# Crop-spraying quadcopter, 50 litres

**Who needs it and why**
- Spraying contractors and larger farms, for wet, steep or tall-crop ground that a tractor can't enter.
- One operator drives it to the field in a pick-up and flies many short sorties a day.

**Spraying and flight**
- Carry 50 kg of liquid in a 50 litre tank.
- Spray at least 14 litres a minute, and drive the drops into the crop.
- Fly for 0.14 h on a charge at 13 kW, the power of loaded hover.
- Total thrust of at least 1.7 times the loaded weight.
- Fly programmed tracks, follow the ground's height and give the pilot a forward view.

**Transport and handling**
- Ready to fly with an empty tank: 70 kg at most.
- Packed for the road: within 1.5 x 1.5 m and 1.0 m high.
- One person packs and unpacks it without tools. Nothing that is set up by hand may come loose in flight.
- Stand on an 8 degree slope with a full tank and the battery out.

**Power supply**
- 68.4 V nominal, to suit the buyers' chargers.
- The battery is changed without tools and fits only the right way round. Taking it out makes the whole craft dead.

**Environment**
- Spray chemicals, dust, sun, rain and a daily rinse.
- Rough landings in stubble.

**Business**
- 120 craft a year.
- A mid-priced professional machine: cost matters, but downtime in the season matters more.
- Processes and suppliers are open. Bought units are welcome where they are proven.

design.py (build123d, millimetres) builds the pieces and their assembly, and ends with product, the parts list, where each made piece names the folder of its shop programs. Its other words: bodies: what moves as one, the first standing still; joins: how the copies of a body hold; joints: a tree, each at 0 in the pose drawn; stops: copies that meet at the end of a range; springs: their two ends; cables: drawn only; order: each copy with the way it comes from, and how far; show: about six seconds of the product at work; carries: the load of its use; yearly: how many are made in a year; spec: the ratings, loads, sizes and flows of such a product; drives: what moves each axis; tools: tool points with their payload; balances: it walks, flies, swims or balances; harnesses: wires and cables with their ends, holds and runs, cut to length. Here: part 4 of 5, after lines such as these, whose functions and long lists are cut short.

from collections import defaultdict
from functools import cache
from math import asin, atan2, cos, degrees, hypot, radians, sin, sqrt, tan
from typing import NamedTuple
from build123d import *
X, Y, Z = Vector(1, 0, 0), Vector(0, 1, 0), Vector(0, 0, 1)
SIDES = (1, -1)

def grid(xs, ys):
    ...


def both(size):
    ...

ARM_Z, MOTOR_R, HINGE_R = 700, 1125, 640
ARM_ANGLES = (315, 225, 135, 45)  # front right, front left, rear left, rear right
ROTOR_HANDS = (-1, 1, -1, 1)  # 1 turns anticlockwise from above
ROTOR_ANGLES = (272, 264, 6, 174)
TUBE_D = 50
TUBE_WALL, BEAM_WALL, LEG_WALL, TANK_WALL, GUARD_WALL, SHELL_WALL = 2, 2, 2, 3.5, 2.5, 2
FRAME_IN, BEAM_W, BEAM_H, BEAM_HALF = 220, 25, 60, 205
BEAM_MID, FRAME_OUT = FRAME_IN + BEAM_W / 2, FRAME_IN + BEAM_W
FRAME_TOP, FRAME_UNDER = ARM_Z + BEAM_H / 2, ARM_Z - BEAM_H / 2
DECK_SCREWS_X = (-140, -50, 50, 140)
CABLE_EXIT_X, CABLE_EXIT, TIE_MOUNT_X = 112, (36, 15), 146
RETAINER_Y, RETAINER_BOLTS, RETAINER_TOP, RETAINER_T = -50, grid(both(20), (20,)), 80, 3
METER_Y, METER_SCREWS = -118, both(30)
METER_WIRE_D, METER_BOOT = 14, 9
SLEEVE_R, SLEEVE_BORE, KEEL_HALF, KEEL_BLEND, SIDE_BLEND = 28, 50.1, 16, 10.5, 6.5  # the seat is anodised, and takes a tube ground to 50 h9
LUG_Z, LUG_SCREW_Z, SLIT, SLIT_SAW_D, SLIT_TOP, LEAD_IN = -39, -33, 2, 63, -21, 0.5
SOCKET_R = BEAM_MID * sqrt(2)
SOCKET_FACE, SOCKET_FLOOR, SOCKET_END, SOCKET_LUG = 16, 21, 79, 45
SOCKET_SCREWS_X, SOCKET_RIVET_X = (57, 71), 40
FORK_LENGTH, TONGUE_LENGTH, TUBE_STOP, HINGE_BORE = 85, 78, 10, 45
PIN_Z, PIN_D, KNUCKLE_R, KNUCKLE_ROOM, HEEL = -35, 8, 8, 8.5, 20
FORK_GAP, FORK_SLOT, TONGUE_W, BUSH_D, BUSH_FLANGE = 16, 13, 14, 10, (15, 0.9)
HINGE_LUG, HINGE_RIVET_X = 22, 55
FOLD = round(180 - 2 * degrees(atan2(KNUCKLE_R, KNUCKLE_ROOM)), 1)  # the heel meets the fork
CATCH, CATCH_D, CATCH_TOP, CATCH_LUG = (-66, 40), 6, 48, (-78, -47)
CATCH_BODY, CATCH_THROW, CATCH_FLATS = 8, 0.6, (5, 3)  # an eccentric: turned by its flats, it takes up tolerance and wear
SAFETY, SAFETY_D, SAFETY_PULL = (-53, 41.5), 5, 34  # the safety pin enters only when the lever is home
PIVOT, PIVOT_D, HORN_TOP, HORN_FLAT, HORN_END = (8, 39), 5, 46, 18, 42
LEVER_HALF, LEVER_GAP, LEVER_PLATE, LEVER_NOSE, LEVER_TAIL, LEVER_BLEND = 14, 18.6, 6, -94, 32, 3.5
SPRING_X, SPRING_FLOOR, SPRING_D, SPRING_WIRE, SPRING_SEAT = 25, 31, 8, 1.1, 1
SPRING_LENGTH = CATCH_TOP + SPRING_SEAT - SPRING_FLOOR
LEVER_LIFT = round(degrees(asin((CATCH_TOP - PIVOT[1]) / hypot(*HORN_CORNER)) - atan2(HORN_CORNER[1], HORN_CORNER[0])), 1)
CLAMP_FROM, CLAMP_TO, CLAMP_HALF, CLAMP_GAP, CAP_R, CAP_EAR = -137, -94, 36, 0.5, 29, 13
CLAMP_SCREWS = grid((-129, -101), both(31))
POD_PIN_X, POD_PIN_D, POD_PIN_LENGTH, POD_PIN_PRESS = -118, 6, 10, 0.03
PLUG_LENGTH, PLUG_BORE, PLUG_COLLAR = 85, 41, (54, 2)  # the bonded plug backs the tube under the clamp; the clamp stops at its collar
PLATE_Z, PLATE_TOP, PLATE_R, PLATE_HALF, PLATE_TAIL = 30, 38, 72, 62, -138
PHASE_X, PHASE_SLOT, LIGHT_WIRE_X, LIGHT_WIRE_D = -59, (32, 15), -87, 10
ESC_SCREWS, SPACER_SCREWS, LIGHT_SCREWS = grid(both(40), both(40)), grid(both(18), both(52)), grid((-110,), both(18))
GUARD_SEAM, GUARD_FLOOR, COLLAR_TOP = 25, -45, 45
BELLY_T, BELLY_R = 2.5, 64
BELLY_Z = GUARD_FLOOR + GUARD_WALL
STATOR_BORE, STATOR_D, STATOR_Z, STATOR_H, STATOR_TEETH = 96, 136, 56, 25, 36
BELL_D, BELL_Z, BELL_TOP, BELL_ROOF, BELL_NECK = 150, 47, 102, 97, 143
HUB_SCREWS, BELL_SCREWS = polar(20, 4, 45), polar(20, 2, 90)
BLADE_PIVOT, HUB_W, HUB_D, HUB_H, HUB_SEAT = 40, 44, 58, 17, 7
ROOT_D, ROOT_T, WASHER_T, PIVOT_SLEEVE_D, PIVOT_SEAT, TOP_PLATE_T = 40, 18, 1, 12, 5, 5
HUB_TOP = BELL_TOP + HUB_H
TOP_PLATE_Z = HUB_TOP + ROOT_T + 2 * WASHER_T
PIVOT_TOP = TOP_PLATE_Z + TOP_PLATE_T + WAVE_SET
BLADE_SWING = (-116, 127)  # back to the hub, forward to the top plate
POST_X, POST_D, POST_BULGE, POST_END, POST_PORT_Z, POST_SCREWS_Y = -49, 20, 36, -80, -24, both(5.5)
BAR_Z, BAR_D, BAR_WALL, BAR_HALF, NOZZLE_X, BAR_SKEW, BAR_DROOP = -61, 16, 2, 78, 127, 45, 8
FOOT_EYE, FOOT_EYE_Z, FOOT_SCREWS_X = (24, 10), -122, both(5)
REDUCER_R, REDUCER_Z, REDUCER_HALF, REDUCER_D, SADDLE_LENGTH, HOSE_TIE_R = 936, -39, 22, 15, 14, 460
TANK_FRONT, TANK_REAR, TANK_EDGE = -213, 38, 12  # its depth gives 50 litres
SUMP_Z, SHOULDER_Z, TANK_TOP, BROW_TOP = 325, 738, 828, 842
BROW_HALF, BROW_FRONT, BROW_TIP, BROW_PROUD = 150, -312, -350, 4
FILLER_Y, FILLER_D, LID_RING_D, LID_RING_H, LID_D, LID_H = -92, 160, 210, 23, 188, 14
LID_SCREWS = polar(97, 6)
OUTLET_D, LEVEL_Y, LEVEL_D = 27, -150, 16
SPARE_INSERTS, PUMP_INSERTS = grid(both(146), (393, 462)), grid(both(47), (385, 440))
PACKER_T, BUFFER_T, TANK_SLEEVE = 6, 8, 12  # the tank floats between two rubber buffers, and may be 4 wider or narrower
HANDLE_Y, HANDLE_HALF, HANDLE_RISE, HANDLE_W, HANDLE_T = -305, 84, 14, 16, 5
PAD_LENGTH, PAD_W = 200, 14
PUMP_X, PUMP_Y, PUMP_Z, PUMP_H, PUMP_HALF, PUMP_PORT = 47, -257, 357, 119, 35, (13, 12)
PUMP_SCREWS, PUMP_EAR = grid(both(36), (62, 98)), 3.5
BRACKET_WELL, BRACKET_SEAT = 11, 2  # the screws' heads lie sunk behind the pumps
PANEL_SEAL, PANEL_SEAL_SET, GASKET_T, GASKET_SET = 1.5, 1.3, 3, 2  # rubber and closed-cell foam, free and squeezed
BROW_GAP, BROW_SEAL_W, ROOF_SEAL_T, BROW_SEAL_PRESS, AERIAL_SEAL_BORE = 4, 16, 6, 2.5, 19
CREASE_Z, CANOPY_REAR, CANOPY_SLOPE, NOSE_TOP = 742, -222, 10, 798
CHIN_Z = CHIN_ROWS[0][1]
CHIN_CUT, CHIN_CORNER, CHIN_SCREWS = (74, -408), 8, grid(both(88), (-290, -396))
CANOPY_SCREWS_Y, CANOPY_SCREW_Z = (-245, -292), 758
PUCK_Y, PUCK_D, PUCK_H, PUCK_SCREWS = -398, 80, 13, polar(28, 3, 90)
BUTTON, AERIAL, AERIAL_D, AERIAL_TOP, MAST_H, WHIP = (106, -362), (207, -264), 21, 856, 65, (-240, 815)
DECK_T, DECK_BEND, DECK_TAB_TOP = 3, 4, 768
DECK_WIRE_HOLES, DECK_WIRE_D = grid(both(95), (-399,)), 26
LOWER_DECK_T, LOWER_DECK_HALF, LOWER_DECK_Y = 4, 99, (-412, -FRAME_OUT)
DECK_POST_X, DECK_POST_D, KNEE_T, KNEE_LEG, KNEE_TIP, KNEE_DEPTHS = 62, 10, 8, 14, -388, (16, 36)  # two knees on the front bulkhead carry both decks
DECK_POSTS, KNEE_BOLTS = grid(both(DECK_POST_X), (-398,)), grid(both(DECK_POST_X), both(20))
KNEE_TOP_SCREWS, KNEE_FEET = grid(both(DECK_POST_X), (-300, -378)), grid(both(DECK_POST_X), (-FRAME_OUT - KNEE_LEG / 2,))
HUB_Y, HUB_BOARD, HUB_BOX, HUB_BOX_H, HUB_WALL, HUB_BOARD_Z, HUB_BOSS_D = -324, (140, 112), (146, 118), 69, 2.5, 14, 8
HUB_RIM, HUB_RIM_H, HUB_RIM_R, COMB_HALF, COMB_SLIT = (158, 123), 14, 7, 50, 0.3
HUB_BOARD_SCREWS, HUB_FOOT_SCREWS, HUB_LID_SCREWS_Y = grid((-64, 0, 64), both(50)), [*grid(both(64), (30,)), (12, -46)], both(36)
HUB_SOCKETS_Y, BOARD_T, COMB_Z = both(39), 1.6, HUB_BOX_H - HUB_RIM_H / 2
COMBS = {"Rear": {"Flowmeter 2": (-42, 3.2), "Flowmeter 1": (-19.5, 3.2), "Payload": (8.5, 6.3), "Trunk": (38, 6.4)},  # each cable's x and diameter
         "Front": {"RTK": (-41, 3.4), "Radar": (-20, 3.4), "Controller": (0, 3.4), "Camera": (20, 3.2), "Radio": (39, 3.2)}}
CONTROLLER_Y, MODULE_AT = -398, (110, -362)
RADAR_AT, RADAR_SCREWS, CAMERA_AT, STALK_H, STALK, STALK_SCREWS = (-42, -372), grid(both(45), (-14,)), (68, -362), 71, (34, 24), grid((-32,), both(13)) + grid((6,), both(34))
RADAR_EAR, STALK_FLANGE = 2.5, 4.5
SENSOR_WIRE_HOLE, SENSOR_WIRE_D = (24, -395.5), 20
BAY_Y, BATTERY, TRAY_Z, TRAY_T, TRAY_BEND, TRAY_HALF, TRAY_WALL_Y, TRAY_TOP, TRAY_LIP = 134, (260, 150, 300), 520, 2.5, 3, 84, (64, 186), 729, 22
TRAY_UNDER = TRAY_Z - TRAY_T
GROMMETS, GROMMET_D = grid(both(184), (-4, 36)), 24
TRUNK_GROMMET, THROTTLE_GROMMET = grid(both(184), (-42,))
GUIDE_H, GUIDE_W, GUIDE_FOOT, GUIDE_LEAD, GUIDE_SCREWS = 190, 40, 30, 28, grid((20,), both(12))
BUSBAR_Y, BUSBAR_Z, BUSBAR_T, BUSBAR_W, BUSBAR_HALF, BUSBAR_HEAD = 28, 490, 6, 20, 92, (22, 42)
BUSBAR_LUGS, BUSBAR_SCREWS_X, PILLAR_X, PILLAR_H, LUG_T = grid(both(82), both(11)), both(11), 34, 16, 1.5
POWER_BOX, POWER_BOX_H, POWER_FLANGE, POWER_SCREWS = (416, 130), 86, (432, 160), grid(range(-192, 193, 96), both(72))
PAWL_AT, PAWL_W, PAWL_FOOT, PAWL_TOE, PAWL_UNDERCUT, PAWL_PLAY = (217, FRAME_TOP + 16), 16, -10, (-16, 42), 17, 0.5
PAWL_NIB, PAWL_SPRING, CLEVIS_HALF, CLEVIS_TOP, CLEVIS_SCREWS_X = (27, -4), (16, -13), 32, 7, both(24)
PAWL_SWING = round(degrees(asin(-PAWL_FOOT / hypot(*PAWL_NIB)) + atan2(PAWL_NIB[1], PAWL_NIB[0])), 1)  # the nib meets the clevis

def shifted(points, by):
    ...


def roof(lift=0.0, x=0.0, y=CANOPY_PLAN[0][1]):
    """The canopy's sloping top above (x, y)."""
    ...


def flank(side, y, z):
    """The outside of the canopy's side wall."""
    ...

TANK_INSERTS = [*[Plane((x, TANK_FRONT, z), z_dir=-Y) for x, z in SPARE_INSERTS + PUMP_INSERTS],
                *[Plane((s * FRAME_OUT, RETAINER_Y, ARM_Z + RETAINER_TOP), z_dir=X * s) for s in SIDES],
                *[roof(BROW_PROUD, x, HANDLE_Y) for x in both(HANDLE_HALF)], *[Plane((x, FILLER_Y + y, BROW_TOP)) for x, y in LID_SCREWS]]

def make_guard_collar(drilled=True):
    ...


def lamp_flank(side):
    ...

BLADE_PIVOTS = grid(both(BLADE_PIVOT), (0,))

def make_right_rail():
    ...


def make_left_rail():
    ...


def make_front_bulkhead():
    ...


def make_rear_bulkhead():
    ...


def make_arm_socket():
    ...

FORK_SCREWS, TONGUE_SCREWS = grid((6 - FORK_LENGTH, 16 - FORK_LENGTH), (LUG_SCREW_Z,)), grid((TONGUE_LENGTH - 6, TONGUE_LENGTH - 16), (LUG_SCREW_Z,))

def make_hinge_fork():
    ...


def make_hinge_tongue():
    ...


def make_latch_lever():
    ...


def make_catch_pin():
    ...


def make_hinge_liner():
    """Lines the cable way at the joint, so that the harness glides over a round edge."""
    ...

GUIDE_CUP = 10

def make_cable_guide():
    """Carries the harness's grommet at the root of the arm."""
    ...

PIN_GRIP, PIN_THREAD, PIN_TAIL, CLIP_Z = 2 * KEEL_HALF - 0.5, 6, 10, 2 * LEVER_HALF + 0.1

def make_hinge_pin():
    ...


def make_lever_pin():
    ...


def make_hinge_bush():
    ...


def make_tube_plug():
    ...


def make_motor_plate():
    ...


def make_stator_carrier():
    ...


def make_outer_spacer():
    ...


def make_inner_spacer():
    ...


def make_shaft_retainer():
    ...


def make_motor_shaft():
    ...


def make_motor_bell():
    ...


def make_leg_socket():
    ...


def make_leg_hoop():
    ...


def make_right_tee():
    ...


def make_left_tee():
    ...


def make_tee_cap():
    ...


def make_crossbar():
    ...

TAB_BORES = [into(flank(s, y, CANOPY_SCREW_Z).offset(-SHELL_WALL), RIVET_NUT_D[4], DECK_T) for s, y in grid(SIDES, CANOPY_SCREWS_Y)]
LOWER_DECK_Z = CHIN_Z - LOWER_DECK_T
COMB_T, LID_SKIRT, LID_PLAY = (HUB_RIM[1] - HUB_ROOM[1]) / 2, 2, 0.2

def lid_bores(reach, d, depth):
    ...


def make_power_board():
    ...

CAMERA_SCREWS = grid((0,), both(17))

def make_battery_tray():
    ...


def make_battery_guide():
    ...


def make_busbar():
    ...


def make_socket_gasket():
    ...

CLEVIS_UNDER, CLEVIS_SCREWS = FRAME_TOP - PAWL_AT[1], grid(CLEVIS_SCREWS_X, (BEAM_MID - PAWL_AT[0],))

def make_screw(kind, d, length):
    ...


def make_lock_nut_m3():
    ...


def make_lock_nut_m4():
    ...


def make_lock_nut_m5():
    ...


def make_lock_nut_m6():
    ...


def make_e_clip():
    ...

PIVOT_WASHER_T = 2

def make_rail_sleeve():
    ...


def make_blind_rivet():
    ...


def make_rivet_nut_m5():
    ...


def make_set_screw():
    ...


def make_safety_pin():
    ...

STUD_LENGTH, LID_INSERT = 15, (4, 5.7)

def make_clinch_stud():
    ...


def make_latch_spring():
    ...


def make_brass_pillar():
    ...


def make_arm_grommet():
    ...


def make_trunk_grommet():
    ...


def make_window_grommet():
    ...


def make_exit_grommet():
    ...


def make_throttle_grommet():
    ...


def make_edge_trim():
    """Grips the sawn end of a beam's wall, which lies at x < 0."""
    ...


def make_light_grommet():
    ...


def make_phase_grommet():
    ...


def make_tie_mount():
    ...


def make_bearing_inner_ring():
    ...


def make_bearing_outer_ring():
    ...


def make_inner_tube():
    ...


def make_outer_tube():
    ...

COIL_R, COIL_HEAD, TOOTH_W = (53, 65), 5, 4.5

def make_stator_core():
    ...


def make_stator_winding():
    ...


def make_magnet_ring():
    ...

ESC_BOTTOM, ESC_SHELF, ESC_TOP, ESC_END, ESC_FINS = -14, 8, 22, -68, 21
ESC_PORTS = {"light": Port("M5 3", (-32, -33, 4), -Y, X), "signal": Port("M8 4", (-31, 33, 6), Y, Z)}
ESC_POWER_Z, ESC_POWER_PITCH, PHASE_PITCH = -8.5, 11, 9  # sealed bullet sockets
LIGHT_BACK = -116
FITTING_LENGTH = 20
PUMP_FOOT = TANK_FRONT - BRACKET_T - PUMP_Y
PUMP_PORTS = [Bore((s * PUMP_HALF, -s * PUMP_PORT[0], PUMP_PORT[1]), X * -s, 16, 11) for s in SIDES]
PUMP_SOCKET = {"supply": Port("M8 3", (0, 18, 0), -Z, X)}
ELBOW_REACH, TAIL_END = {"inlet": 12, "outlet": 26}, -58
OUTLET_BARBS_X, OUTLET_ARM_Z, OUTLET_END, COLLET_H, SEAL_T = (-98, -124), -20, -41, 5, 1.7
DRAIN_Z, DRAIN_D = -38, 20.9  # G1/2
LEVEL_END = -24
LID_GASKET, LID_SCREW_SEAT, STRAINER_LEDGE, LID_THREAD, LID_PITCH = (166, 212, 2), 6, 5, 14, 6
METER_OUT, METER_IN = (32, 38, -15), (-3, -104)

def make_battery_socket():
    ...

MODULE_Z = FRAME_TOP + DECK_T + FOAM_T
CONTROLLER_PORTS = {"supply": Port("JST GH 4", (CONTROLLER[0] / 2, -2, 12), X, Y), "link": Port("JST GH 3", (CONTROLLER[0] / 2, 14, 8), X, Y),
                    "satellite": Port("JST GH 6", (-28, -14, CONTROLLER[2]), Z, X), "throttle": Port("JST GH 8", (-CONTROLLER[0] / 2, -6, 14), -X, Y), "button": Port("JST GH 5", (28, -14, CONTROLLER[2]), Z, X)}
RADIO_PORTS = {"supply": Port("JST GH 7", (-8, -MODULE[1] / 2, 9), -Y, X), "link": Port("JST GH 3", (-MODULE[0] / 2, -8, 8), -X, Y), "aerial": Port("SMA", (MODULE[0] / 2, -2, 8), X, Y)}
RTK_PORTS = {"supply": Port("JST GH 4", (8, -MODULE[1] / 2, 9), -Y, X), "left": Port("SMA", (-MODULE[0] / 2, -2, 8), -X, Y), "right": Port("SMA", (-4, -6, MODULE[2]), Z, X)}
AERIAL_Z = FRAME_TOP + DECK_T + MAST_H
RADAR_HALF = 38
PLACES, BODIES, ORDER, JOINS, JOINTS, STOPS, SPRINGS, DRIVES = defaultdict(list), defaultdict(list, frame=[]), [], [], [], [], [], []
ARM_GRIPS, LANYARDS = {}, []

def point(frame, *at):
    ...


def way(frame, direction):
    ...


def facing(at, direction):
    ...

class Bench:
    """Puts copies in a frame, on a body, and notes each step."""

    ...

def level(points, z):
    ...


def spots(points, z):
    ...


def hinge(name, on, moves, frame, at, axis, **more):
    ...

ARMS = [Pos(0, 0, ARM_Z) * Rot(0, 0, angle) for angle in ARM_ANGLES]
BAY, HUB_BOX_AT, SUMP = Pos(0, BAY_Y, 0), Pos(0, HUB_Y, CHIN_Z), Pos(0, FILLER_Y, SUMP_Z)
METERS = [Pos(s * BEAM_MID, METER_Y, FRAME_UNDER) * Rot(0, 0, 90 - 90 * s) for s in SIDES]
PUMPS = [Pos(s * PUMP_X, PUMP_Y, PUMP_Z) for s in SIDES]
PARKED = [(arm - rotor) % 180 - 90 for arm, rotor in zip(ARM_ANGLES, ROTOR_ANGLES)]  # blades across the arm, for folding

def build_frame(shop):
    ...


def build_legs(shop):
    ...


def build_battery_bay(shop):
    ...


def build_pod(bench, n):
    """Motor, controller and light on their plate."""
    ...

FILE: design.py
def build_arm(shop, n):
    arm = shop.at(ARMS[n - 1])
    root, joint = arm.at(Pos(SOCKET_R, 0, 0)), arm.at(Pos(HINGE_R, 0, 0))
    outer, pod = joint.at(body=f"arm {n}"), arm.at(Pos(MOTOR_R, 0, 0), f"arm {n}")

    def fasten(bench, sleeve, held, screws, rivet_x):
        bench.screw("Button", 4, 30, [(x, KEEL_HALF, z) for x, z in screws], Y)
        for s in SIDES:  # set wet in jointing compound, which also fills the slit
            bench.put("Blind rivet", facing((rivet_x, s * SLEEVE_R, 0), Y * s), Y * s, 12, (sleeve, "crimp"))
        JOINS.append([sleeve, held, "clamp"])

    bench = root.at(Pos(SOCKET_FLOOR, 0, 0)).aside(f"inner tube {n}")
    inner_tube, mouth = bench.put("Inner tube"), bench.at(facing((0, 0, 0), X))
    mouth.put("Cable guide", source=-Z, travel=15, join=(inner_tube, "glue"))
    ARM_GRIPS[n, "root"] = mouth.put("Arm grommet", facing((0, 0, GUIDE_CUP - TRAY_T), -Z), -Z, 20)
    root.fit(f"inner tube {n}", X, 70)
    fasten(root, f"Arm socket-{n}", inner_tube, grid(SOCKET_SCREWS_X, (LUG_SCREW_Z,)), SOCKET_RIVET_X)
    fork = joint.put("Hinge fork", source=X, travel=90)
    fasten(joint, fork, inner_tube, FORK_SCREWS, -HINGE_RIVET_X)
    catch = joint.put("Catch pin", Plane((CATCH[0], 0, CATCH[1] - CATCH_THROW), Z, -Y).location, -Y, 30)
    joint.put("Set screw", facing((CATCH[0] - CATCH_BODY / 2 + 0.02, 0, CATCH[1] - CATCH_THROW), -X), -X, 12)
    joint.put("Hinge liner", facing((0, 0, 0), -X), X, 20, (fork, "glue"))
    bench = outer.aside(f"outer arm {n}")
    tongue = bench.put("Hinge tongue")
    bench.put("Hinge liner", facing((0, 0, 0), X), -X, 20, (tongue, "glue"))
    for s in SIDES:
        bench.put("Hinge bush", facing((0, s * TONGUE_W / 2, PIN_Z), Y * -s), Y * s, 20, (tongue, "press"))
    outer_tube = bench.put("Outer tube", Pos(TUBE_STOP, 0, 0), X, 80)
    fasten(bench, tongue, outer_tube, TONGUE_SCREWS, HINGE_RIVET_X)
    mouth = bench.at(Plane((MOTOR_R - HINGE_R + CLAMP_TO, 0, 0), Z, X).location)
    mouth.put("Tube plug", travel=PLUG_LENGTH + 5, join=(outer_tube, "glue"))
    ARM_GRIPS[n, "pod"] = mouth.put("Arm grommet", Pos(0, 0, TRAY_T - PLUG_LENGTH), Z, PLUG_LENGTH + 10)
    outer.fit(f"outer arm {n}", X, 30)
    joint.put("Hinge pin", facing((0, -KEEL_HALF, PIN_Z), Y), -Y, 50)
    joint.put("Lock nut M6", facing((0, KEEL_HALF, PIN_Z), Y), Y, 15)
    spring = outer.put("Latch spring", Pos(SPRING_X, 0, SPRING_FLOOR), Z, 20)
    lever = joint.at(body=f"lever {n}").put("Latch lever", travel=25)
    outer.put("Lever pin", facing((PIVOT[0], -LEVER_HALF, PIVOT[1]), Y), -Y, 40)
    clip = outer.at(Plane((PIVOT[0], CLIP_Z - LEVER_HALF + 0.02, PIVOT[1]), -Z, Y).location)
    clip.put("E clip", source=-X, travel=10)
    joint.at(body=f"safety pin {n}").put("Safety pin", facing((SAFETY[0], LEVER_HALF, SAFETY[1]), Y), Y, SAFETY_PULL)
    LANYARDS.append({"d": 1, "finish": "black rubber", "through": [[f"safety pin {n}", point(joint.frame, SAFETY[0], LEVER_HALF + 5, SAFETY[1] - 4), way(joint.frame, -Z)],
                                                                   ["frame", point(joint.frame, -HINGE_RIVET_X, SLEEVE_R + 1.5, 0), way(joint.frame, -Y)]]})
    build_pod(pod.aside(f"pod {n}"), n)
    pod.put("Pod pin", Pos(POD_PIN_X, 0, PLATE_Z - POD_PIN_LENGTH), Z, 15, (pod.put("Pod saddle", join=(outer_tube, "clamp")), "press"))
    pod.fit(f"pod {n}", Z, 100)
    pod.put("Pod cap", source=-Z, join=(outer_tube, "clamp"))
    pod.screw("Cap", 5, 50, level(CLAMP_SCREWS, -CAP_EAR), -Z)
    pod.put("Lamp hood")
    for s in SIDES:
        pod.at(lamp_flank(s).location).screw("Button", 3, 8, [(0, 0, 0)], Z)
    build_spray_bar(pod.aside(f"spray bar {n}"), n)
    pod.fit(f"spray bar {n}", -Z, 90)
    pod.screw("Button", 4, 12, level(SPACER_SCREWS, GUARD_FLOOR), -Z)
    feed = arm.at(Pos(REDUCER_R, 0, 0), f"arm {n}")
    holder = feed.put("Hose saddle", source=-Z, join=(outer_tube, "glue"))
    axis = facing((0, 0, REDUCER_Z), X)
    JOINS.append([feed.step(feed.copies("Hose reducer", axis) + feed.copies("Reducer collet", axis), -X, 40)[0], holder, "glue"])
    unpinned = {f"safety pin {n}": SAFETY_PULL}
    hinge(f"fold {n}", "frame", f"arm {n}", joint.frame, (0, 0, PIN_Z), Y, range=[0, FOLD], holds_by=[lever, catch], after={**unpinned, f"latch {n}": LEVER_LIFT, f"rotor {n}": PARKED[n - 1]})
    hinge(f"latch {n}", f"arm {n}", f"lever {n}", joint.frame, (PIVOT[0], 0, PIVOT[1]), Y, range=[0, LEVER_LIFT], after=unpinned)
    JOINTS.append({"name": f"safety pin {n}", "type": "slide", "on": "frame", "moves": f"safety pin {n}", "at": point(joint.frame, SAFETY[0], 0, SAFETY[1]), "axis": way(joint.frame, Y),
                   "range": [0, SAFETY_PULL], "comes_out": True})
    hinge(f"rotor {n}", f"arm {n}", f"rotor {n}", pod.frame, (0, 0, STATOR_Z), Z)
    STOPS.extend([{"joint": f"fold {n}", "at": at, "between": [tongue, fork]} for at in (0, FOLD)])
    STOPS.extend([{"joint": f"latch {n}", "at": at, "between": [lever, other]} for at, other in ((0, fork), (LEVER_LIFT, tongue))])
    SPRINGS.append({"copy": spring, "from": [f"arm {n}", point(joint.frame, SPRING_X, 0, SPRING_FLOOR)], "to": [f"lever {n}", point(joint.frame, SPRING_X, 0, SPRING_FLOOR + SPRING_LENGTH)]})


def build_spray_bar(bench, n):
    hand = -ROTOR_HANDS[n - 1]
    bench.put("Guard bowl")
    bench.put("Belly plate", travel=80)
    bench.put("Guard foot", Pos(0, 0, GUARD_FLOOR), -Z)
    bench.screw("Tapping", 4.2, 16, level(grid(FOOT_SCREWS_X, (0,)), BELLY_Z + BELLY_T), Z, 70)
    under = bench.at(Pos(POST_X, 0, GUARD_FLOOR))
    post = under.put("Nozzle post A" if hand > 0 else "Nozzle post B", source=-Z)
    bench.screw("Button", 4, 12, level(grid((POST_X,), POST_SCREWS_Y), BELLY_Z + BELLY_T), Z, 70)
    bar = under.at(Pos(0, 0, BAR_Z) * Rot(0, 0, hand * BAR_SKEW))
    pipe = bar.put("Nozzle bar", source=X, travel=140, join=(post, "glue"))
    for angle in (0, 180):
        end = bar.at(Rot(0, 0, angle))
        # The cap comes off by a quarter turn; body and cap stand as one unit
        JOINS.append([end.step(end.copies("Nozzle body") + end.copies("Nozzle cap", Pos(NOZZLE_X, 0, 0)), X, 20)[0], pipe, "glue"])
    under.put("Bleed valve", Pos(0, 0, POST_END), -Z, 10)
    under.put("Push fitting", facing((-POST_D / 2, 0, POST_PORT_Z), -X), -X, 10)


def build_propeller(shop, n):
    motor = shop.at(ARMS[n - 1] * Pos(MOTOR_R, 0, 0) * Rot(0, 0, ROTOR_ANGLES[n - 1] - ARM_ANGLES[n - 1]), f"rotor {n}")
    rotor = motor.aside(f"propeller {n}")
    hub = rotor.put("Propeller hub")
    for letter, angle in zip("ab", (0, 180)):
        root = rotor.at(Rot(0, 0, angle) * Pos(BLADE_PIVOT, 0, 0))
        root.put("Pivot sleeve")
        root.put("Blade washer", Pos(0, 0, HUB_TOP))
        vane = root.at(body=f"blade {n}{letter}").put("Blade CCW" if ROTOR_HANDS[n - 1] > 0 else "Blade CW", Pos(0, 0, HUB_TOP + WASHER_T + ROOT_T / 2))
        washer = root.put("Blade washer", Pos(0, 0, TOP_PLATE_Z - WASHER_T))
        hinge(f"blade {n}{letter}", f"rotor {n}", f"blade {n}{letter}", root.frame, (0, 0, HUB_TOP + WASHER_T + ROOT_T / 2), Z, range=sorted(a * ROTOR_HANDS[n - 1] for a in BLADE_SWING), holds_by=[washer, vane])
    rotor.put("Top plate", Pos(0, 0, TOP_PLATE_Z))
    rotor.put("Wave washer M12", spots(BLADE_PIVOTS, TOP_PLATE_Z + TOP_PLATE_T), Z, 10)
    rotor.put("Pivot washer", spots(BLADE_PIVOTS, PIVOT_TOP), Z, 10)
    rotor.screw("Button", 8, 45, level(BLADE_PIVOTS, PIVOT_TOP + PIVOT_WASHER_T), Z, locked_in=hub)
    motor.fit(f"propeller {n}", Z, 60)
    motor.screw("Cap", 5, 20, level(HUB_SCREWS, BELL_TOP + HUB_SEAT), Z, 40)


def build_nose(shop):
    lower = shop.aside("lower deck")
    lower.put("Lower deck", Pos(0, 0, LOWER_DECK_Z))
    box = lower.at(HUB_BOX_AT)
    case = box.put("Hub box")
    for bore in lid_bores(0, *LID_INSERT):
        box.put("Lid insert", facing(bore.at, -bore.along), -bore.along, 10, (case, "press"))
    for s, name in zip(SIDES, COMBS):
        box.put(f"{name} comb", Plane((0, s * (HUB_RIM[1] - COMB_T) / 2 + COMB_T / 2, COMB_Z), X, -Y).location, Z, 20, (case, "glue"))
    box.screw("Tapping", 2.9, 13, level(HUB_FOOT_SCREWS, -LOWER_DECK_T), -Z)
    box.put("Hub board", Pos(0, 0, HUB_BOARD_Z), Z, 80)
    box.screw("Tapping", 2.9, 9.5, level(HUB_BOARD_SCREWS, HUB_BOARD_Z + BOARD_T), Z, 60)
    lower.put("Sensor grommet", Pos(*SENSOR_WIRE_HOLE, CHIN_Z), Z, 30)
    lower.put("Deck post", spots(DECK_POSTS, CHIN_Z))
    lower.screw("Button", 4, 12, level(DECK_POSTS, LOWER_DECK_Z), -Z)
    lower.put("Height radar", Pos(*RADAR_AT, LOWER_DECK_Z), -Z)
    eye = lower.at(Pos(*CAMERA_AT, LOWER_DECK_Z)).aside("camera")
    eye.put("Camera stalk")
    eye.put("Camera", Pos(0, 0, -STALK_H), -Z)
    eye.screw("Button", 3, 10, level(CAMERA_SCREWS, 4 - STALK_H), Z)
    lower.fit("camera", -Z, 20)
    lower.screw("Button", 3, 6, level(shifted(RADAR_SCREWS, RADAR_AT), LOWER_DECK_Z - RADAR_EAR), -Z)
    lower.screw("Button", 3, 8, level(shifted(STALK_SCREWS, CAMERA_AT), LOWER_DECK_Z - STALK_FLANGE), -Z, 130)
    upper = shop.aside("upper deck")
    deck, top = upper.put("Upper deck"), FRAME_TOP + DECK_T
    for bore in TAB_BORES:
        upper.put("Rivet nut M4", facing(bore.at, -bore.along), -bore.along, 15, (deck, "crimp"))
    upper.put("Deck grommet", spots(DECK_WIRE_HOLES, top), Z, 10)
    masts = grid(both(AERIAL[0]), AERIAL[1:])
    upper.put("Antenna mast", spots(masts, top))
    upper.screw("Button", 4, 12, level(masts, FRAME_TOP), -Z)
    upper.put("Heading antenna", spots(masts, AERIAL_Z), Z, 15)
    for piece, x, y, pads in (("Flight controller", 0, CONTROLLER_Y, [Pos(x, 0, 0) * Rot(0, 0, 90) for x in both(25)]), ("Radio", *MODULE_AT, [Pos()]), ("RTK receiver", -MODULE_AT[0], MODULE_AT[1], [Pos()])):
        pads = upper.at(Pos(x, y, top)).put("Module pad", pads, join=(deck, "glue"))  # adhesive on both faces
        module = upper.put(piece, Pos(x, y, MODULE_Z))
        JOINS.extend([module, pad, "glue"] for pad in pads)
    shop.put("Nose knee", [Plane.YZ.offset(x - KNEE_T / 2).location for x in both(DECK_POST_X)], -Y)
    shop.screw("Button", 5, 35, [(x, -FRAME_IN, ARM_Z + z) for x, z in KNEE_BOLTS], Y)
    shop.fit("upper deck", Z, 40)
    shop.screw("Button", 5, 12, level(grid(DECK_SCREWS_X, (-BEAM_MID,)), top), Z)
    shop.fit("lower deck", -Z, 80)
    shop.screw("Button", 4, 12, level(DECK_POSTS + KNEE_TOP_SCREWS, top), Z)
    shop.screw("Button", 4, 12, level(KNEE_FEET, LOWER_DECK_Z), -Z)


def build_tank(shop):
    bench = shop.aside("tank")
    tank = bench.put("Tank")
    for plane in TANK_INSERTS:
        bench.at(plane.location).put("Tank insert", travel=20, join=(tank, "press"))
    neck = bench.at(Pos(0, FILLER_Y, BROW_TOP))
    for place, unit, word in ((SUMP, "Tank outlet", "Outlet"), (Pos(0, LEVEL_Y, SUMP_Z), "Level sensor", "Level")):
        port = bench.at(place)
        port.put(f"{word} seal", source=-Z)
        collets = spots(grid(OUTLET_BARBS_X, (0,)), OUTLET_END) if place is SUMP else []
        port.step(port.copies(unit) + port.copies("Outlet collet", collets), -Z, 80)
        port.put(f"{word} nut", Pos(0, 0, TANK_WALL), Z, 530)
    bench.at(SUMP).put("Drain cock", Pos(0, 0, DRAIN_Z), -Z, 12)
    neck.put("Lid gasket")
    neck.put("Lid ring")
    neck.screw("Button", 5, 16, level(LID_SCREWS, LID_SCREW_SEAT), Z)
    grip = bench.at(roof(BROW_PROUD, 0, HANDLE_Y).location)
    grip.put("Tank handle")
    grip.screw("Button", 5, 12, level(grid(both(HANDLE_HALF), (0,)), HANDLE_T - 1), Z)
    for s, rail_name in zip(SIDES, ("Right rail-1", "Left rail-1")):
        shop.put("Tank pad", Pos(s * (FRAME_IN + PAD_W / 2), (TANK_FRONT + TANK_REAR) / 2, FRAME_TOP), join=(rail_name, "glue"))
        strap = shop.at(Plane((s * FRAME_OUT, RETAINER_Y, ARM_Z), Y * s, X * s).location)
        strap.put("Retainer packer")
        strap.put("Tank buffer", Pos(0, RETAINER_TOP, PACKER_T), -Z, 15, (strap.put("Tank retainer", Pos(0, 0, PACKER_T)), "glue"))
        strap.screw("Button", 5, 40, level(RETAINER_BOLTS, PACKER_T + RETAINER_T), Z)
        strap.put("Lock nut M5", [facing(at, -Z) for at in level(RETAINER_BOLTS, -BEAM_W)], -Z, 12)
    shop.fit("tank", Z, 560)
    for s, place in zip(SIDES, METERS):
        stud = shop.at(facing((s * FRAME_OUT, RETAINER_Y, ARM_Z + RETAINER_TOP), X * s))
        stud.put("Tank sleeve", travel=15)
        stud.screw("Button", 5, 20, [(0, 0, TANK_SLEEVE)], Z)
        shop.at(place).put("Flowmeter", source=-Z)
        shop.at(place).screw("Button", 5, 12, level(grid((0,), METER_SCREWS), -4), -Z)
    wall = shop.at(Plane.XZ.offset(-TANK_FRONT).location)
    wall.put("Pump bracket", Pos(0, PUMP_Z, 0))
    wall.screw("Button", 5, 12, level(PUMP_INSERTS, BRACKET_SEAT), Z)
    for n, (side, place) in enumerate(zip(SIDES, PUMPS), 1):
        pump = shop.at(place).aside(f"pump {n}")
        unit = pump.step(pump.copies("Pump case") + pump.at(body=f"pump {n}").copies("Pump rotor"))
        for s, port in zip(SIDES, PUMP_PORTS):
            end, mouth = "outlet" if s == side else "inlet", pump.at(Pos(*port.at) * Rot(0, 0, 90 - 90 * s))
            mouth.step(mouth.copies(f"{end.title()} elbow") + mouth.copies("Hose tail", Pos(ELBOW_REACH[end], 0, 0)), X, 12)
        shop.fit(f"pump {n}", -Z, 200)
        shop.at(place).screw("Button", 4, 8, [(x, PUMP_FOOT - PUMP_EAR, z) for x, z in PUMP_SCREWS], -Y)
        hinge(f"pump {n}", "frame", f"pump {n}", place, (0, 0, 77), Z)
        DRIVES.append({"joint": f"pump {n}", "by": unit, "rated": 0.3, "peak": 0.6, "speed": 3200 * 6})
    neck = shop.at(neck.frame)
    neck.put("Strainer", Pos(0, 0, STRAINER_LEDGE), Z, 120, ("Lid ring-1", "rests"))
    neck.at(body="lid").put("Filler lid", Pos(0, 0, LID_RING_H), Z, 20)
    # The lid's buttress thread is drawn plain
    JOINTS.append({"name": "lid", "type": "screw", "on": "frame", "moves": "lid", "at": point(neck.frame, 0, 0, LID_RING_H), "axis": [0, 0, 1], "pitch": LID_PITCH, "range": [0, 360 * LID_THREAD / LID_PITCH], "comes_out": True})


def close_up(shop):
    shop.at(BAY).screw("Button", 5, 8, [(x, y + bar, BUSBAR_Z - LUG_T) for bar in both(BUSBAR_Y) for x, y in BUSBAR_LUGS], -Z)
    cover = shop.at(BAY * Pos(0, 0, TRAY_UNDER - GASKET_SET))
    cover.put("Cover gasket", source=-Z, travel=100)
    cover.put("Power cover", source=-Z, travel=100)
    cover.put("Lock nut M4", [facing(at, -Z) for at in level(POWER_SCREWS, -SHELL_WALL)], -Z, 12)
    box = shop.at(HUB_BOX_AT)
    bench = box.aside("hub lid")
    bench.put("Hub gasket", Pos(0, 0, HUB_BOX_H + GASKET_SET - GASKET_T), -Z, 20, (bench.put("Hub lid"), "glue"))
    shop.steps.append({"put": ["@hub lid"], "path": [[0, 0, 14], [142, -4, 0], [9, -9, 0], [0, -200, 0]]})
    for bore in lid_bores(LID_PLAY + LID_SKIRT, 3, LID_SKIRT):
        box.screw("Button", 3, 8, [bore.at], -bore.along)
    bench = shop.aside("chin")
    bench.put("Chin nut", spots(CHIN_SCREWS, CHIN_Z + SHELL_WALL), Z, 10, (bench.put("Chin"), "press"))
    shop.fit("chin", -Y, 220)
    shop.screw("Button", 4, 12, level(CHIN_SCREWS, LOWER_DECK_Z), -Z, 130)
    bench = shop.aside("canopy")
    canopy, under = bench.put("Canopy"), -SHELL_WALL - ROOF_SEAL_T
    bench.put("Brow seal", roof(under, 0, 0).location, -Z, 100, (canopy, "glue"))
    lean = (under + ROOF_SEAL_T / 2) * sin(radians(CANOPY_SLOPE))
    bench.put("Antenna seal", [roof(under, x, AERIAL[1] + lean).location for x in both(AERIAL[0])], -Z, 100, (canopy, "glue"))
    puck = bench.at(roof(y=PUCK_Y).location)
    puck.put("Puck gasket")
    puck.put("Satellite puck", Pos(0, 0, PANEL_SEAL_SET))
    puck.screw("Button", 3, 10, level(PUCK_SCREWS, -SHELL_WALL), -Z)
    for plane, unit, word in ((roof(0, *BUTTON), "Safety button", "Button"), (flank(1, *WHIP), "Whip antenna", "Whip")):
        panel = bench.at(plane.location)
        panel.put(f"{word} seal", travel=10)
        panel.put(unit, Pos(0, 0, PANEL_SEAL_SET), travel=22)
        panel.put(f"{word} nut", facing((0, 0, -SHELL_WALL), -Z), -Z, 20)
    shop.fit("canopy", Z, 130)
    for s, y in grid(SIDES, CANOPY_SCREWS_Y):
        panel = shop.at(flank(s, y, CANOPY_SCREW_Z).location)
        panel.put("Sealing washer", travel=10)
        panel.screw("Button", 4, 12, [(0, 0, PANEL_SEAL_SET)], Z)
    shop.at(BAY, "battery").put("Battery", Pos(0, 0, TRAY_Z), Z, 340)
    pivot = shop.at(Pos(0, *PAWL_AT))
    bench = pivot.aside("battery latch")
    clevis, spring = bench.put("Latch clevis"), bench.put("Latch spring", Pos(0, *PAWL_SPRING), Z, 25)
    pawl = bench.at(body="battery latch").put("Battery latch", travel=25)
    bench.put("Lever pin", facing((-LEVER_HALF, 0, 0), X), -X, 40)
    bench.at(Plane((CLIP_Z - LEVER_HALF + 0.02, 0, 0), -Z, X).location).put("E clip", source=-X, travel=10)
    pivot.fit("battery latch", Vector(0, cos(radians(PAWL_UNDERCUT)), sin(radians(PAWL_UNDERCUT))), 40)
    pivot.screw("Button", 5, 16, level(CLEVIS_SCREWS, PAWL_FOOT), Z)
    hinge("battery latch", "frame", "battery latch", pivot.frame, (0, 0, 0), -X, range=[0, PAWL_SWING])
    STOPS.extend({"joint": "battery latch", "at": at, "between": [pawl, clevis]} for at in (0, PAWL_SWING))
    SPRINGS.append({"copy": spring, "from": ["frame", point(pivot.frame, 0, *PAWL_SPRING)], "to": ["battery latch", point(pivot.frame, 0, PAWL_SPRING[0], PAWL_SPRING[1] + SPRING_LENGTH)]})
    JOINTS.append({"name": "battery", "type": "slide", "on": "frame", "moves": "battery", "at": point(BAY, 0, 0, TRAY_Z), "axis": [0, 0, 1], "range": [0, GUIDE_H], "comes_out": True, "holds_by": "hand", "after": {"battery latch": PAWL_SWING}})
    STOPS.append({"joint": "battery", "at": 0, "between": ["Battery-1", "Battery tray-1"]})


LINE, ARM_NUMBERS = Bench(ORDER), (1, 2, 3, 4)
build_frame(LINE)
build_legs(LINE)
build_battery_bay(LINE)
for number in ARM_NUMBERS:
    build_arm(LINE, number)
build_nose(LINE)
build_tank(LINE)
for number in ARM_NUMBERS:
    build_propeller(LINE, number)
close_up(LINE)
STOWED = [85 * round(sin(radians(rotor + parked - arm))) for arm, rotor, parked in zip(ARM_ANGLES, ROTOR_ANGLES, PARKED)]  # blades swung back along the arm

# ======== Wiring and hoses
# VBAT  68.4 V, 190 A in loaded hover, 550 A for seconds: battery (fuse, precharge, switch) > socket > busbars > an arm harness to each speed controller
#       Phases, at 0.212 N m/A: 75 A in loaded hover, 85 A at the rated torque, 165 A at the peak
# VAUX  68.4 V, 4 A: busbars > 6 A ceramic fuse that breaks 10 kA, on the power board > trunk > hub board > a 3.15 A fuse and the payload harness to each pump's driver
# +12V  0.85 A of 1, hub board U1: radio, radar, camera. Each pod's light is fed by its speed controller
# +5V   0.3 A of 1, hub board U2: RTK receiver, each flowmeter behind a resettable fuse, +3V3 for the payload controller
# VFC   5 V, 0.7 A of 1, from hub board U3 or U4, each with its own fuse and diode: flight controller, and from it satellite receiver and safety button
# Each speed controller takes its throttle from the flight controller on a screened pulse line of its own
# CAN, at 500 kbit/s with 120 ohm at each end of the trunk, brings their telemetry and joins RTK receiver, radar, payload controller and battery
# Flowmeters and level switch are inputs of the payload controller. The safety button and the radio's stop command disarm all drives; pulling the battery isolates them

HARNESSES = []


def end(on, by, frame, at, out, **more):
    return {"on": on, "by": by, "at": point(frame, *at), "out": way(frame, out), **more}


def plugged(copy, ports, name):
    piece, number = copy.rsplit("-", 1)
    frame, port = PLACES[piece][int(number) - 1], ports[name]
    return end(copy, port.plug, frame, port.at, port.out, row=way(frame, port.row))


def header(board_name, number, **more):
    return {"board": f"{board_name} board-1", "ref": f"J{number}", **more}


def hold(frame, at, along, **how):
    return {**how, "at": point(frame, *at), "along": way(frame, along)}


def led(frame, *points):
    return [point(frame, *p) for p in points]


def lead(name, after, start, finish, run, kind, d, cores=(), holds=None):
    """A harness of one cable or hose. cores: net, first pin, second pin, colour, amps."""
    cable = {"kind": kind, "d": d, "from": "a", "to": "b", **({"cores": [[net, str(a), str(b), colour, amps] for net, a, b, colour, amps in cores]} if cores else {})}
    HARNESSES.append({"name": name, "after": after, "ends": {"a": start, "b": finish}, "holds": holds or {}, "runs": [["a", *run, "b"]], "cables": [cable]})


WORLD = Location()


def in_comb(name):
    """Where a cable enters the hub box."""
    s, side = next((s, side) for s, side in zip(SIDES, COMBS) if name in COMBS[side])
    return {"comb": hold(HUB_BOX_AT, (COMBS[side][name][0], s * (HUB_RIM[1] - COMB_T) / 2, COMB_Z), Y, by=f"{side} comb-1")}


def on_post(k, dx, dy):
    return {"post": hold(Pos(*DECK_POSTS[k], 690), (dx, dy, 0), -Z, tie=f"Deck post-{k + 1}")}

def wire_arm(n):
    arm, side, front = ARMS[n - 1], 1 if n in (1, 4) else -1, n < 3
    pod, esc = arm * Pos(MOTOR_R, 0, 0), f"Speed controller-{n}"
    gx, gy = side * GROMMETS[0][0], GROMMETS[not front][1]
    lug_x, lug_y = side * BUSBAR_LUGS[0][0], BUSBAR_LUGS[front][1]
    lugs = {pole: end(f"Busbar-{k}", "ring M5", BAY, (lug_x, bar + lug_y, BUSBAR_Z), X * side, row=[0, 0, -1]) for pole, k, bar in (("minus", 1, BUSBAR_Y), ("plus", 2, -BUSBAR_Y))}
    if front:
        inboard = [(side * BEAM_MID, -190, ARM_Z + 5), (side * BEAM_MID, 60, ARM_Z + 5), (side * 226, 104, ARM_Z + 4), (side * 204, 126, 690), (gx, BAY_Y + gy, 620)]
    else:
        inboard = [(side * 205, 205, ARM_Z - 3), (side * 186, 180, 665), (gx, BAY_Y + gy, 600)]
    root, grip = SOCKET_R + SOCKET_FLOOR + GUIDE_CUP - TRAY_T, MOTOR_R + CLAMP_TO - PLUG_LENGTH + TRAY_T
    slack = [(420, 12, 8), (480, -12, 8), (540, 10, 0), (HINGE_R, 0, -10), (730, -10, 0), (800, 12, 8), (870, -12, 8)]  # the fold draws it straight
    HARNESSES.append({
        "name": f"Arm {n}", "after": f"Pod saddle-{n}",
        "ends": {"esc": end(esc, "bullet", pod, (ESC_END, 0, ESC_POWER_Z), -X, row=way(pod, Y), pitch=ESC_POWER_PITCH, amps=150, mm2=10, after=f"Pod cap-{n}"),
                 "signal": {**plugged(esc, ESC_PORTS, "signal"), "exit": way(pod, -X), "after": f"Pod cap-{n}"}, "can": header("Power", 5 + n, keyed="numbered sleeve", fitted_in_place=True), **lugs},
        "holds": {"pod": hold(arm, (grip, 0, 0), -X, by=ARM_GRIPS[n, "pod"]), "root": hold(arm, (root, 0, 0), -X, by=ARM_GRIPS[n, "root"]),
                  "grommet": hold(BAY, (gx, gy, TRAY_Z), -Z, by=f"Arm grommet-{GROMMETS.index((gx, gy)) + 1}")},
        "runs": [["esc", 102, "pod"], ["signal", 160, *led(pod, (CLAMP_TO - 12, 8, 6)), "pod"],
                 {"via": ["pod", 636, *led(arm, *slack[::-1]), "root", 595 if front else 270, *led(arm, (SOCKET_R, 0, 0)), *led(WORLD, *inboard), "grommet"], "cover": "braid"},
                 ["grommet", 120 if front else 140, *led(BAY, (side * 150, (gy - BUSBAR_Y + lug_y) / 2, 488 if front else 474)), "plus"],
                 ["grommet", 115, *led(BAY, (side * 150, (gy + BUSBAR_Y + lug_y) / 2, 488)), "minus"],
                 ["grommet", 215, *led(BAY, (side * 160, gy, 460), (side * 60, 7 if front else 18, 444)), "can"]],
        "wires": [["VBAT", "esc.1", "plus.1", "10 mm2 red silicone", 48], ["GND", "esc.2", "minus.1", "10 mm2 black silicone", 48]],
        "cables": [{"kind": "4x0.14 screened twisted pair cable", "d": 3.8, "from": "signal", "to": "can",
                    "cores": [["CANH", "1", "1", "yellow", 0.05], ["CANL", "2", "2", "green", 0.05], [f"THR{n}", "3", "3", "white", 0.01], ["GND", "4", "4", "black", 0.01]]}]})
    HARNESSES.append({
        "name": f"Phases {n}", "after": esc,
        "ends": {"coils": end(f"Stator winding-{n}", "lead", pod, (PHASE_X, 0, STATOR_Z - COIL_HEAD), -Z, row=way(pod, Y), pitch=PHASE_PITCH),
                 "esc": end(esc, "bullet", pod, (PHASE_X, 0, ESC_SHELF), Z, row=way(pod, Y), pitch=PHASE_PITCH, amps=150, mm2=10)},
        "runs": [["coils", 29, "esc"]],
        "wires": [[phase, f"coils.{k}", f"esc.{k}", f"10 mm2 {colour} silicone", 75] for k, (phase, colour) in enumerate(zip("UVW", ("blue", "yellow", "orange")), 1)]})
    lead(f"Light {n}", f"Pod light-{n}", end(f"Pod light-{n}", "lead", pod, (LIGHT_BACK, 0, 52), X), plugged(esc, ESC_PORTS, "light"),
         [150, *led(pod, (LIGHT_WIRE_X - 8, 0, 50), (LIGHT_WIRE_X, 0, PLATE_Z + 4), (-80, -24, 14), (-62, -52, 12), (-40, -68, 6))], "2x0.14 cable", 2.6, [("LED+", 1, 1, "red", 0.2), ("LED-", 2, 2, "black", 0.2)])


def wire_body():
    gx, gy = TRUNK_GROMMET
    way_forward = [(gx, BAY_Y + gy + 16, 640), (206, 110, 688), (228, 86, 691), (BEAM_MID - 4, 40, 691), (BEAM_MID - 4, -190, 691), (222, -222, 691), (180, -BEAM_MID, 691), (CABLE_EXIT_X, -BEAM_MID - 2, FRAME_UNDER)]
    lead("Trunk", "@lower deck", header("Power", 5, out=[1, 0, 0], fitted_in_place=True), header("Hub", 1),
         [195, *led(BAY, (100, -16, 468), (160, gy, 474)), "grommet", 760, *led(WORLD, *way_forward, (70, -231, 659), (45, -241, 659)), "comb", 43], "4x0.75 twisted pair cable", 6.4,
         [("VAUX", 1, 1, "red", 4), ("CANH", 2, 2, "yellow", 0.05), ("GND", 3, 3, "black", 4), ("CANL", 4, 4, "green", 0.05)], {"grommet": hold(BAY, (gx, gy, TRAY_Z), Z, by="Trunk grommet-1"), **in_comb("Trunk")})
    lead("Throttle", "@lower deck", header("Power", 11, fitted_in_place=True), plugged("Flight controller-1", CONTROLLER_PORTS, "throttle"),
         [250, *led(BAY, (-60, -8, 440), (-160, gy, 462)), "grommet", 935,
          *led(WORLD, *[(-x, y, z) for x, y, z in way_forward], (-96, -256, 650), (-100, -330, 676), (-104, -386, 700), (-DECK_WIRE_HOLES[0][0], DECK_WIRE_HOLES[0][1] - 4, FRAME_TOP))], "5x0.08 screened cable", 3.8,
         [*[(f"THR{n}", n, n, colour, 0.01) for n, colour in zip(ARM_NUMBERS, ("white", "yellow", "green", "blue"))], ("GND", 5, 8, "black", 0.01)],
         {"grommet": hold(BAY, (*THROTTLE_GROMMET, TRAY_Z), Z, by="Throttle grommet-1")})
    lead("Battery data", "Power board-1", end("Battery socket-1", "lead", BAY, (0, 42, 506), Y), header("Power", 10), [95, *led(BAY, (0, 56, 490), (0, 57, 460), (0, 47, 450))],
         "3x0.14 twisted cable", 2.8, [("CANH", 1, 1, "yellow", 0.05), ("CANL", 2, 2, "green", 0.05), ("GND", 3, 3, "black", 0.05)])
    for n, (side, meter) in enumerate(zip(SIDES, METERS), 1):
        inside = [(side * (BEAM_MID + 4), METER_Y - 40, 682), (side * (BEAM_MID + 2), -195, 698), (side * 220, -220, 700), (side * 170, -BEAM_MID + 3, 702), (side * (CABLE_EXIT_X - 6), -BEAM_MID + 3, FRAME_UNDER),
                  (side * 76, -224, 654), (COMBS["Rear"][f"Flowmeter {n}"][0] + side * 12, -230, 656)]
        lead(f"Flowmeter {n}", f"Flowmeter-{n}", end(f"Flowmeter-{n}", "lead", meter, (0, side * (1 - METER_WIRE_D / 2), METER_BOOT - 3), Y * -side), header("Hub", 2 + n, fitted_in_place=True, keyed="blue housing"), [(400, 340)[n - 1], *led(WORLD, *inside), "comb", 50],
             "3x0.14 cable", 3.2, [(f"METER{n}", 1, 1, "red", 0.02), (f"FLOW{n}", 2, 2, "yellow", 0.01), ("GND", 3, 3, "black", 0.02)], in_comb(f"Flowmeter {n}"))
    pumps = {f"pump{n}": {**plugged(f"Pump case-{n}", PUMP_SOCKET, "supply"), "keyed": "numbered sleeve"} for n in (1, 2)}
    HARNESSES.append({
        "name": "Payload", "after": "@pump 2",
        "ends": {"hub": header("Hub", 2), "level": end("Level sensor-1", "M8 4", WORLD, (0, LEVEL_Y, SUMP_Z + LEVEL_END), -Z), **pumps},
        "holds": {**in_comb("Payload"), "tie": hold(PLACES["Tie mount"][0], (0, 0, 9), X, tie="Tie mount-1"), "fork": hold(WORLD, (50, -214, 240), Vector(-0.8, 0.2, 0.5).normalized())},
        "runs": [{"via": ["hub", 42, "comb", 170, [22, -236, 648], [90, -234, 646], "tie", 555, [172, -240, 625], [178, -244, 400], [156, -242, 268], [104, -230, 226], "fork"], "cover": "sleeve"},
                 {"via": ["fork", 105, [34, -220, 275], "pump1"], "cover": "sleeve"}, {"via": ["fork", 150, [-22, -218, 280], "pump2"], "cover": "sleeve"},
                 {"via": ["fork", 110, [18, -192, 246], [2, -162, 246], "level"], "cover": "sleeve"}],
        "wires": [*[w for n, (plus, pulse, minus) in enumerate(((1, 2, 5), (4, 3, 8)), 1) for w in (
            [f"PUMP{n}", f"hub.{plus}", f"pump{n}.1", "AWG20 red silicone", 1.8], [f"PWM{n}", f"hub.{pulse}", f"pump{n}.2", "AWG24 white silicone", 0.01], ["GND", f"hub.{minus}", f"pump{n}.3", "AWG20 black silicone", 1.8])],
            ["LEVEL", "hub.6", "level.1", "AWG24 blue silicone", 0.01], ["GND", "hub.7", "level.2", "AWG24 black silicone", 0.01]]})


def wire_nose():
    def supply(net, amps):
        return [(net, 1, 1, "red", amps), ("CANH", 2, 2, "yellow", 0.05), ("CANL", 3, 3, "green", 0.05), ("GND", 4, 4, "black", amps)]

    brain, hole, (hx, hy) = "Flight controller-1", Pos(*SENSOR_WIRE_HOLE, CHIN_Z), DECK_WIRE_HOLES[0]
    lead("Controller", "@lower deck", plugged(brain, CONTROLLER_PORTS, "supply"), header("Hub", 5), [105, [hx - 8, hy - 3, FRAME_TOP], "post", 110, [44, -418, 664], [10, -412, 662], "comb", 50], "4x0.14 twisted pair cable", 3.4,
         supply("VFC", 0.7), {**on_post(0, 0, -7), **in_comb("Controller")})
    lead("RTK", "@lower deck", plugged("RTK receiver-1", RTK_PORTS, "supply"), header("Hub", 6), [85, [-hx - 2, hy, FRAME_TOP], "post", 62, [-52, -408, 662], "comb", 50], "4x0.14 twisted pair cable", 3.4,
         supply("+5V", 0.2), {**on_post(1, 0, -7), **in_comb("RTK")})
    lead("Radio", "@lower deck", plugged("Radio-1", RADIO_PORTS, "supply"), header("Hub", 9), [160, [hx + 3, hy, FRAME_TOP], [88, -408, 680], [56, -412, 654], "comb", 50], "3x0.14 twisted cable", 3.2,
         [("+12V", 1, 1, "red", 0.45), ("VIDEO", 2, 2, "yellow", 0.02), ("GND", 7, 5, "black", 0.45)], in_comb("Radio"))
    lead("Telemetry", "Radio-1", plugged(brain, CONTROLLER_PORTS, "link"), plugged("Radio-1", RADIO_PORTS, "link"), [43], "3x0.14 twisted cable", 2.8,
         [("TX>RX", 1, 2, "white", 0.01), ("RX>TX", 2, 1, "blue", 0.01), ("GND", 3, 3, "black", 0.01)])
    lead("Radar", "Height radar-1", end("Height radar-1", "lead", PLACES["Height radar"][0], (RADAR_HALF, -8, -13), X), header("Hub", 7), [135, *led(hole, (-4, 0, 0), (-14, -6, 26), (-40, -10, 54)), "comb", 50],
         "4x0.14 twisted pair cable", 3.4, [*supply("+12V", 0.2)[:3], ("GND", 4, 5, "black", 0.2)], in_comb("Radar"))
    lead("Camera", "@camera", end("Camera-1", "lead", PLACES["Camera"][0], (0, 0, 0), Z), header("Hub", 8),
         [200, *led(PLACES["Camera stalk"][0], (-2, 0, -26), (-STALK[0] / 2, 0, -16)), *led(hole, (10, 18, -20), (4, 0, 0), (0, -10, 42)), "comb", 50],
         "3x0.14 twisted cable", 3.2, [("+12V", 1, 1, "red", 0.2), ("VIDEO", 2, 2, "yellow", 0.02), ("GND", 3, 3, "black", 0.2)], in_comb("Camera"))
    lead("Satellite", "@chin", end("Satellite puck-1", "lead", PLACES["Satellite puck"][0], (0, 0, 0), -Z), plugged(brain, CONTROLLER_PORTS, "satellite"), [165, [-14, -392, 780], [-60, -392, 776], [-66, -420, 784], [-40, -418, 786]],
         "6x0.08 twisted pair cable", 3.4, [(net, k, k, colour, 0.1) for k, (net, colour) in enumerate(zip(("+5V", "TX", "RX", "SCL", "SDA", "GND"), ("red", "white", "blue", "yellow", "green", "black")), 1)])
    lead("Button", "@chin", end("Safety button-1", "lead", PLACES["Safety button"][0], (0, 0, -18), -Z), plugged(brain, CONTROLLER_PORTS, "button"), [175, [112, -380, 772], [84, -422, 776], [42, -420, 786]],
         "3x0.14 cable", 2.8, [("+5V", 1, 1, "red", 0.02), ("ARMED", 2, 2, "white", 0.02), ("SAFETY", 3, 3, "blue", 0.01)])
    lead("Whip", "@chin", end("Whip antenna-1", "lead", PLACES["Whip antenna"][0], (0, 0, -9), -Z), plugged("Radio-1", RADIO_PORTS, "aerial"), [235, [196, -238, 800], [172, -270, 756], [176, -336, 746]], "coax", 2.5)
    across = [[168, -344, 790], [124, -392, 792], [40, -368, 790], [-80, -364, 792]]
    for n, (length, name, points) in enumerate(((415, "right", across), (145, "left", [[-196, -312, 780], [-174, -350, 748]])), 1):
        lead(f"Heading {n}", "RTK receiver-1", end(f"Heading antenna-{n}", "lead", PLACES["Heading antenna"][n - 1], (0, -AERIAL_D / 2, 5), -Y), plugged("RTK receiver-1", RTK_PORTS, name), [length, *points], "coax", 2.5)


def lay_hoses():
    def tail(number):
        return end(f"Hose tail-{number}", "fitting", PLACES["Hose tail"][number - 1], (0, 0, TAIL_END), -Z)

    for n, (side, meter, barb) in enumerate(zip(SIDES, METERS, OUTLET_BARBS_X), 1):
        inlet, outlet = tail(1 + n), tail(3 * n - 2)
        y = inlet["at"][1]
        lead(f"Suction {n}", "@pump 2", end(f"Outlet collet-{n}", "fitting", SUMP, (barb, 0, OUTLET_END - COLLET_H), -Z), inlet,
             [(440, 465)[n - 1], [barb, FILLER_Y - 6, 210], [barb / 2, (FILLER_Y + y) / 2, 130], [0, y + 6, 220]], "clear PU hose 14x10", 14)
        lead(f"Delivery {n}", "@pump 2", outlet, end(f"Flowmeter-{n}", "fitting", meter, (METER_IN[0], 0, METER_IN[1]), -Z),
             [685, [side * 120, -250, 230], [side * 195, -210, 162], [side * 275, -150, 290], [side * 245, -122, 460]], "clear PU hose 12x8", 12)
    for n, arm in zip(ARM_NUMBERS, ARMS):
        side, rearward = 1 if n in (1, 4) else -1, 1 if n > 2 else -1
        k, pod = SIDES.index(side), arm * Pos(MOTOR_R, 0, 0)
        start = end(f"Flowmeter-{k + 1}", "fitting", METERS[k], (METER_OUT[0], side * rearward * METER_OUT[1], METER_OUT[2]), Y * side * rearward)
        lead(f"Arm hose {n}", "@pump 2", start, end(f"Reducer collet-{n}", "fitting", arm, (REDUCER_R - REDUCER_HALF - 4, 0, REDUCER_Z), -X),
             [440 if n > 2 else 200, [side * 268, rearward * 225, 650], "tie", 458, *led(arm, (HINGE_R, 0, -62), (780, 0, -66))], "clear PU hose 12x8", 12, holds={"tie": hold(arm, (HOSE_TIE_R, 0, -TUBE_D / 2 - 6.5), X, tie=f"Inner tube-{n}")})
        lead(f"Nozzle hose {n}", f"Hose reducer-{n}", end(f"Hose reducer-{n}", "fitting", arm, (REDUCER_R + REDUCER_HALF, 0, REDUCER_Z), X),
             end(f"Push fitting-{n}", "fitting", PLACES["Push fitting"][n - 1], (0, 0, FITTING_LENGTH), Z), [96], "clear PU hose 8x5", 8)


for number in ARM_NUMBERS:
    wire_arm(number)
wire_body()
wire_nose()
lay_hoses()


def placed(name, piece):
    return [place * piece for place in PLACES[name]]


if __name__ == "__main__":
    assembly = Compound(children=[
        *placed("Front bulkhead", make_front_bulkhead()),  # Front bulkhead
        *placed("Arm socket", make_arm_socket()),  # Arm socket
        *placed("Button screw 6x12", make_screw("Button", 6, 12)),  # Button screw 6x12
        *placed("Right rail", make_right_rail()),  # Right rail
        *placed("Edge trim", make_edge_trim()),  # Edge trim
        *placed("Left rail", make_left_rail()),  # Left rail
        *placed("Rear bulkhead", make_rear_bulkhead()),  # Rear bulkhead
        *placed("Rail sleeve", make_rail_sleeve()),  # Rail sleeve
        *placed("Rivet nut M5", make_rivet_nut_m5()),  # Rivet nut M5
        *placed("Exit grommet", make_exit_grommet()),  # Exit grommet
        *placed("Tie mount", make_tie_mount()),  # Tie mount
        *placed("Leg socket", make_leg_socket()),  # Leg socket
        *placed("Cap screw 8x20", make_screw("Cap", 8, 20)),  # Cap screw 8x20
        *placed("Cap screw 6x20", make_screw("Cap", 6, 20)),  # Cap screw 6x20
        *placed("Leg hoop", make_leg_hoop()),  # Leg hoop
        *placed("Cap screw 4x20", make_screw("Cap", 4, 20)),  # Cap screw 4x20
        *placed("Crossbar", make_crossbar()),  # Crossbar
        *placed("Right tee", make_right_tee()),  # Right tee
        *placed("Left tee", make_left_tee()),  # Left tee
        *placed("Tee cap", make_tee_cap()),  # Tee cap
        *placed("Cap screw 4x25", make_screw("Cap", 4, 25)),  # Cap screw 4x25
        *placed("Lock nut M4", make_lock_nut_m4()),  # Lock nut M4
        *placed("Battery tray", make_battery_tray()),  # Battery tray
        *placed("Clinch stud", make_clinch_stud()),  # Clinch stud
        *placed("Arm grommet", make_arm_grommet()),  # Arm grommet
        *placed("Trunk grommet", make_trunk_grommet()),  # Trunk grommet
        *placed("Throttle grommet", make_throttle_grommet()),  # Throttle grommet
        *placed("Battery guide", make_battery_guide()),  # Battery guide
        *placed("Button screw 5x16", make_screw("Button", 5, 16)),  # Button screw 5x16
        *placed("Lock nut M5", make_lock_nut_m5()),  # Lock nut M5
        *placed("Socket gasket", make_socket_gasket()),  # Socket gasket
        *placed("Battery socket", make_battery_socket()),  # Battery socket
        *placed("Sunk screw 3x12", make_screw("Sunk", 3, 12)),  # Sunk screw 3x12
        *placed("Lock nut M3", make_lock_nut_m3()),  # Lock nut M3
        *placed("Busbar", make_busbar()),  # Busbar
        *placed("Button screw 6x16", make_screw("Button", 6, 16)),  # Button screw 6x16
        *placed("Brass pillar", make_brass_pillar()),  # Brass pillar
        *placed("Power board", make_power_board()),  # Power board
        *placed("Button screw 4x8", make_screw("Button", 4, 8)),  # Button screw 4x8
        *placed("Button screw 5x35", make_screw("Button", 5, 35)),  # Button screw 5x35
        *placed("Window grommet", make_window_grommet()),  # Window grommet
        *placed("Inner tube", make_inner_tube()),  # Inner tube
        *placed("Cable guide", make_cable_guide()),  # Cable guide
        *placed("Button screw 4x30", make_screw("Button", 4, 30)),  # Button screw 4x30
        *placed("Blind rivet", make_blind_rivet()),  # Blind rivet
        *placed("Hinge fork", make_hinge_fork()),  # Hinge fork
        *placed("Catch pin", make_catch_pin()),  # Catch pin
        *placed("Set screw", make_set_screw()),  # Set screw
        *placed("Hinge liner", make_hinge_liner()),  # Hinge liner
        *placed("Hinge tongue", make_hinge_tongue()),  # Hinge tongue
        *placed("Hinge bush", make_hinge_bush()),  # Hinge bush
        *placed("Outer tube", make_outer_tube()),  # Outer tube
        *placed("Tube plug", make_tube_plug()),  # Tube plug
        *placed("Hinge pin", make_hinge_pin()),  # Hinge pin
        *placed("Lock nut M6", make_lock_nut_m6()),  # Lock nut M6
        *placed("Latch spring", make_latch_spring()),  # Latch spring
        *placed("Latch lever", make_latch_lever()),  # Latch lever
        *placed("Lever pin", make_lever_pin()),  # Lever pin
        *placed("E clip", make_e_clip()),  # E clip
        *placed("Safety pin", make_safety_pin()),  # Safety pin
        *placed("Stator carrier", make_stator_carrier()),  # Stator carrier
        *placed("Bearing outer ring", make_bearing_outer_ring()),  # Bearing outer ring
        *placed("Bearing inner ring", make_bearing_inner_ring()),  # Bearing inner ring
        *placed("Outer spacer", make_outer_spacer()),  # Outer spacer
        *placed("Inner spacer", make_inner_spacer()),  # Inner spacer
        *placed("Stator core", make_stator_core()),  # Stator core
        *placed("Stator winding", make_stator_winding()),  # Stator winding
        *placed("Motor bell", make_motor_bell()),  # Motor bell
        *placed("Magnet ring", make_magnet_ring()),  # Magnet ring
        *placed("Motor shaft", make_motor_shaft()),  # Motor shaft
        *placed("Sunk screw 4x12", make_screw("Sunk", 4, 12)),  # Sunk screw 4x12
        *placed("Shaft retainer", make_shaft_retainer()),  # Shaft retainer
        *placed("Button screw 8x20", make_screw("Button", 8, 20)),  # Button screw 8x20
        *placed("Motor plate", make_motor_plate()),  # Motor plate
        *placed("Light grommet", make_light_grommet()),  # Light grommet
        *placed("Phase grommet", make_phase_grommet()),  # Phase grommet
        *placed("Guard collar", make_guard_collar()),  # Guard collar
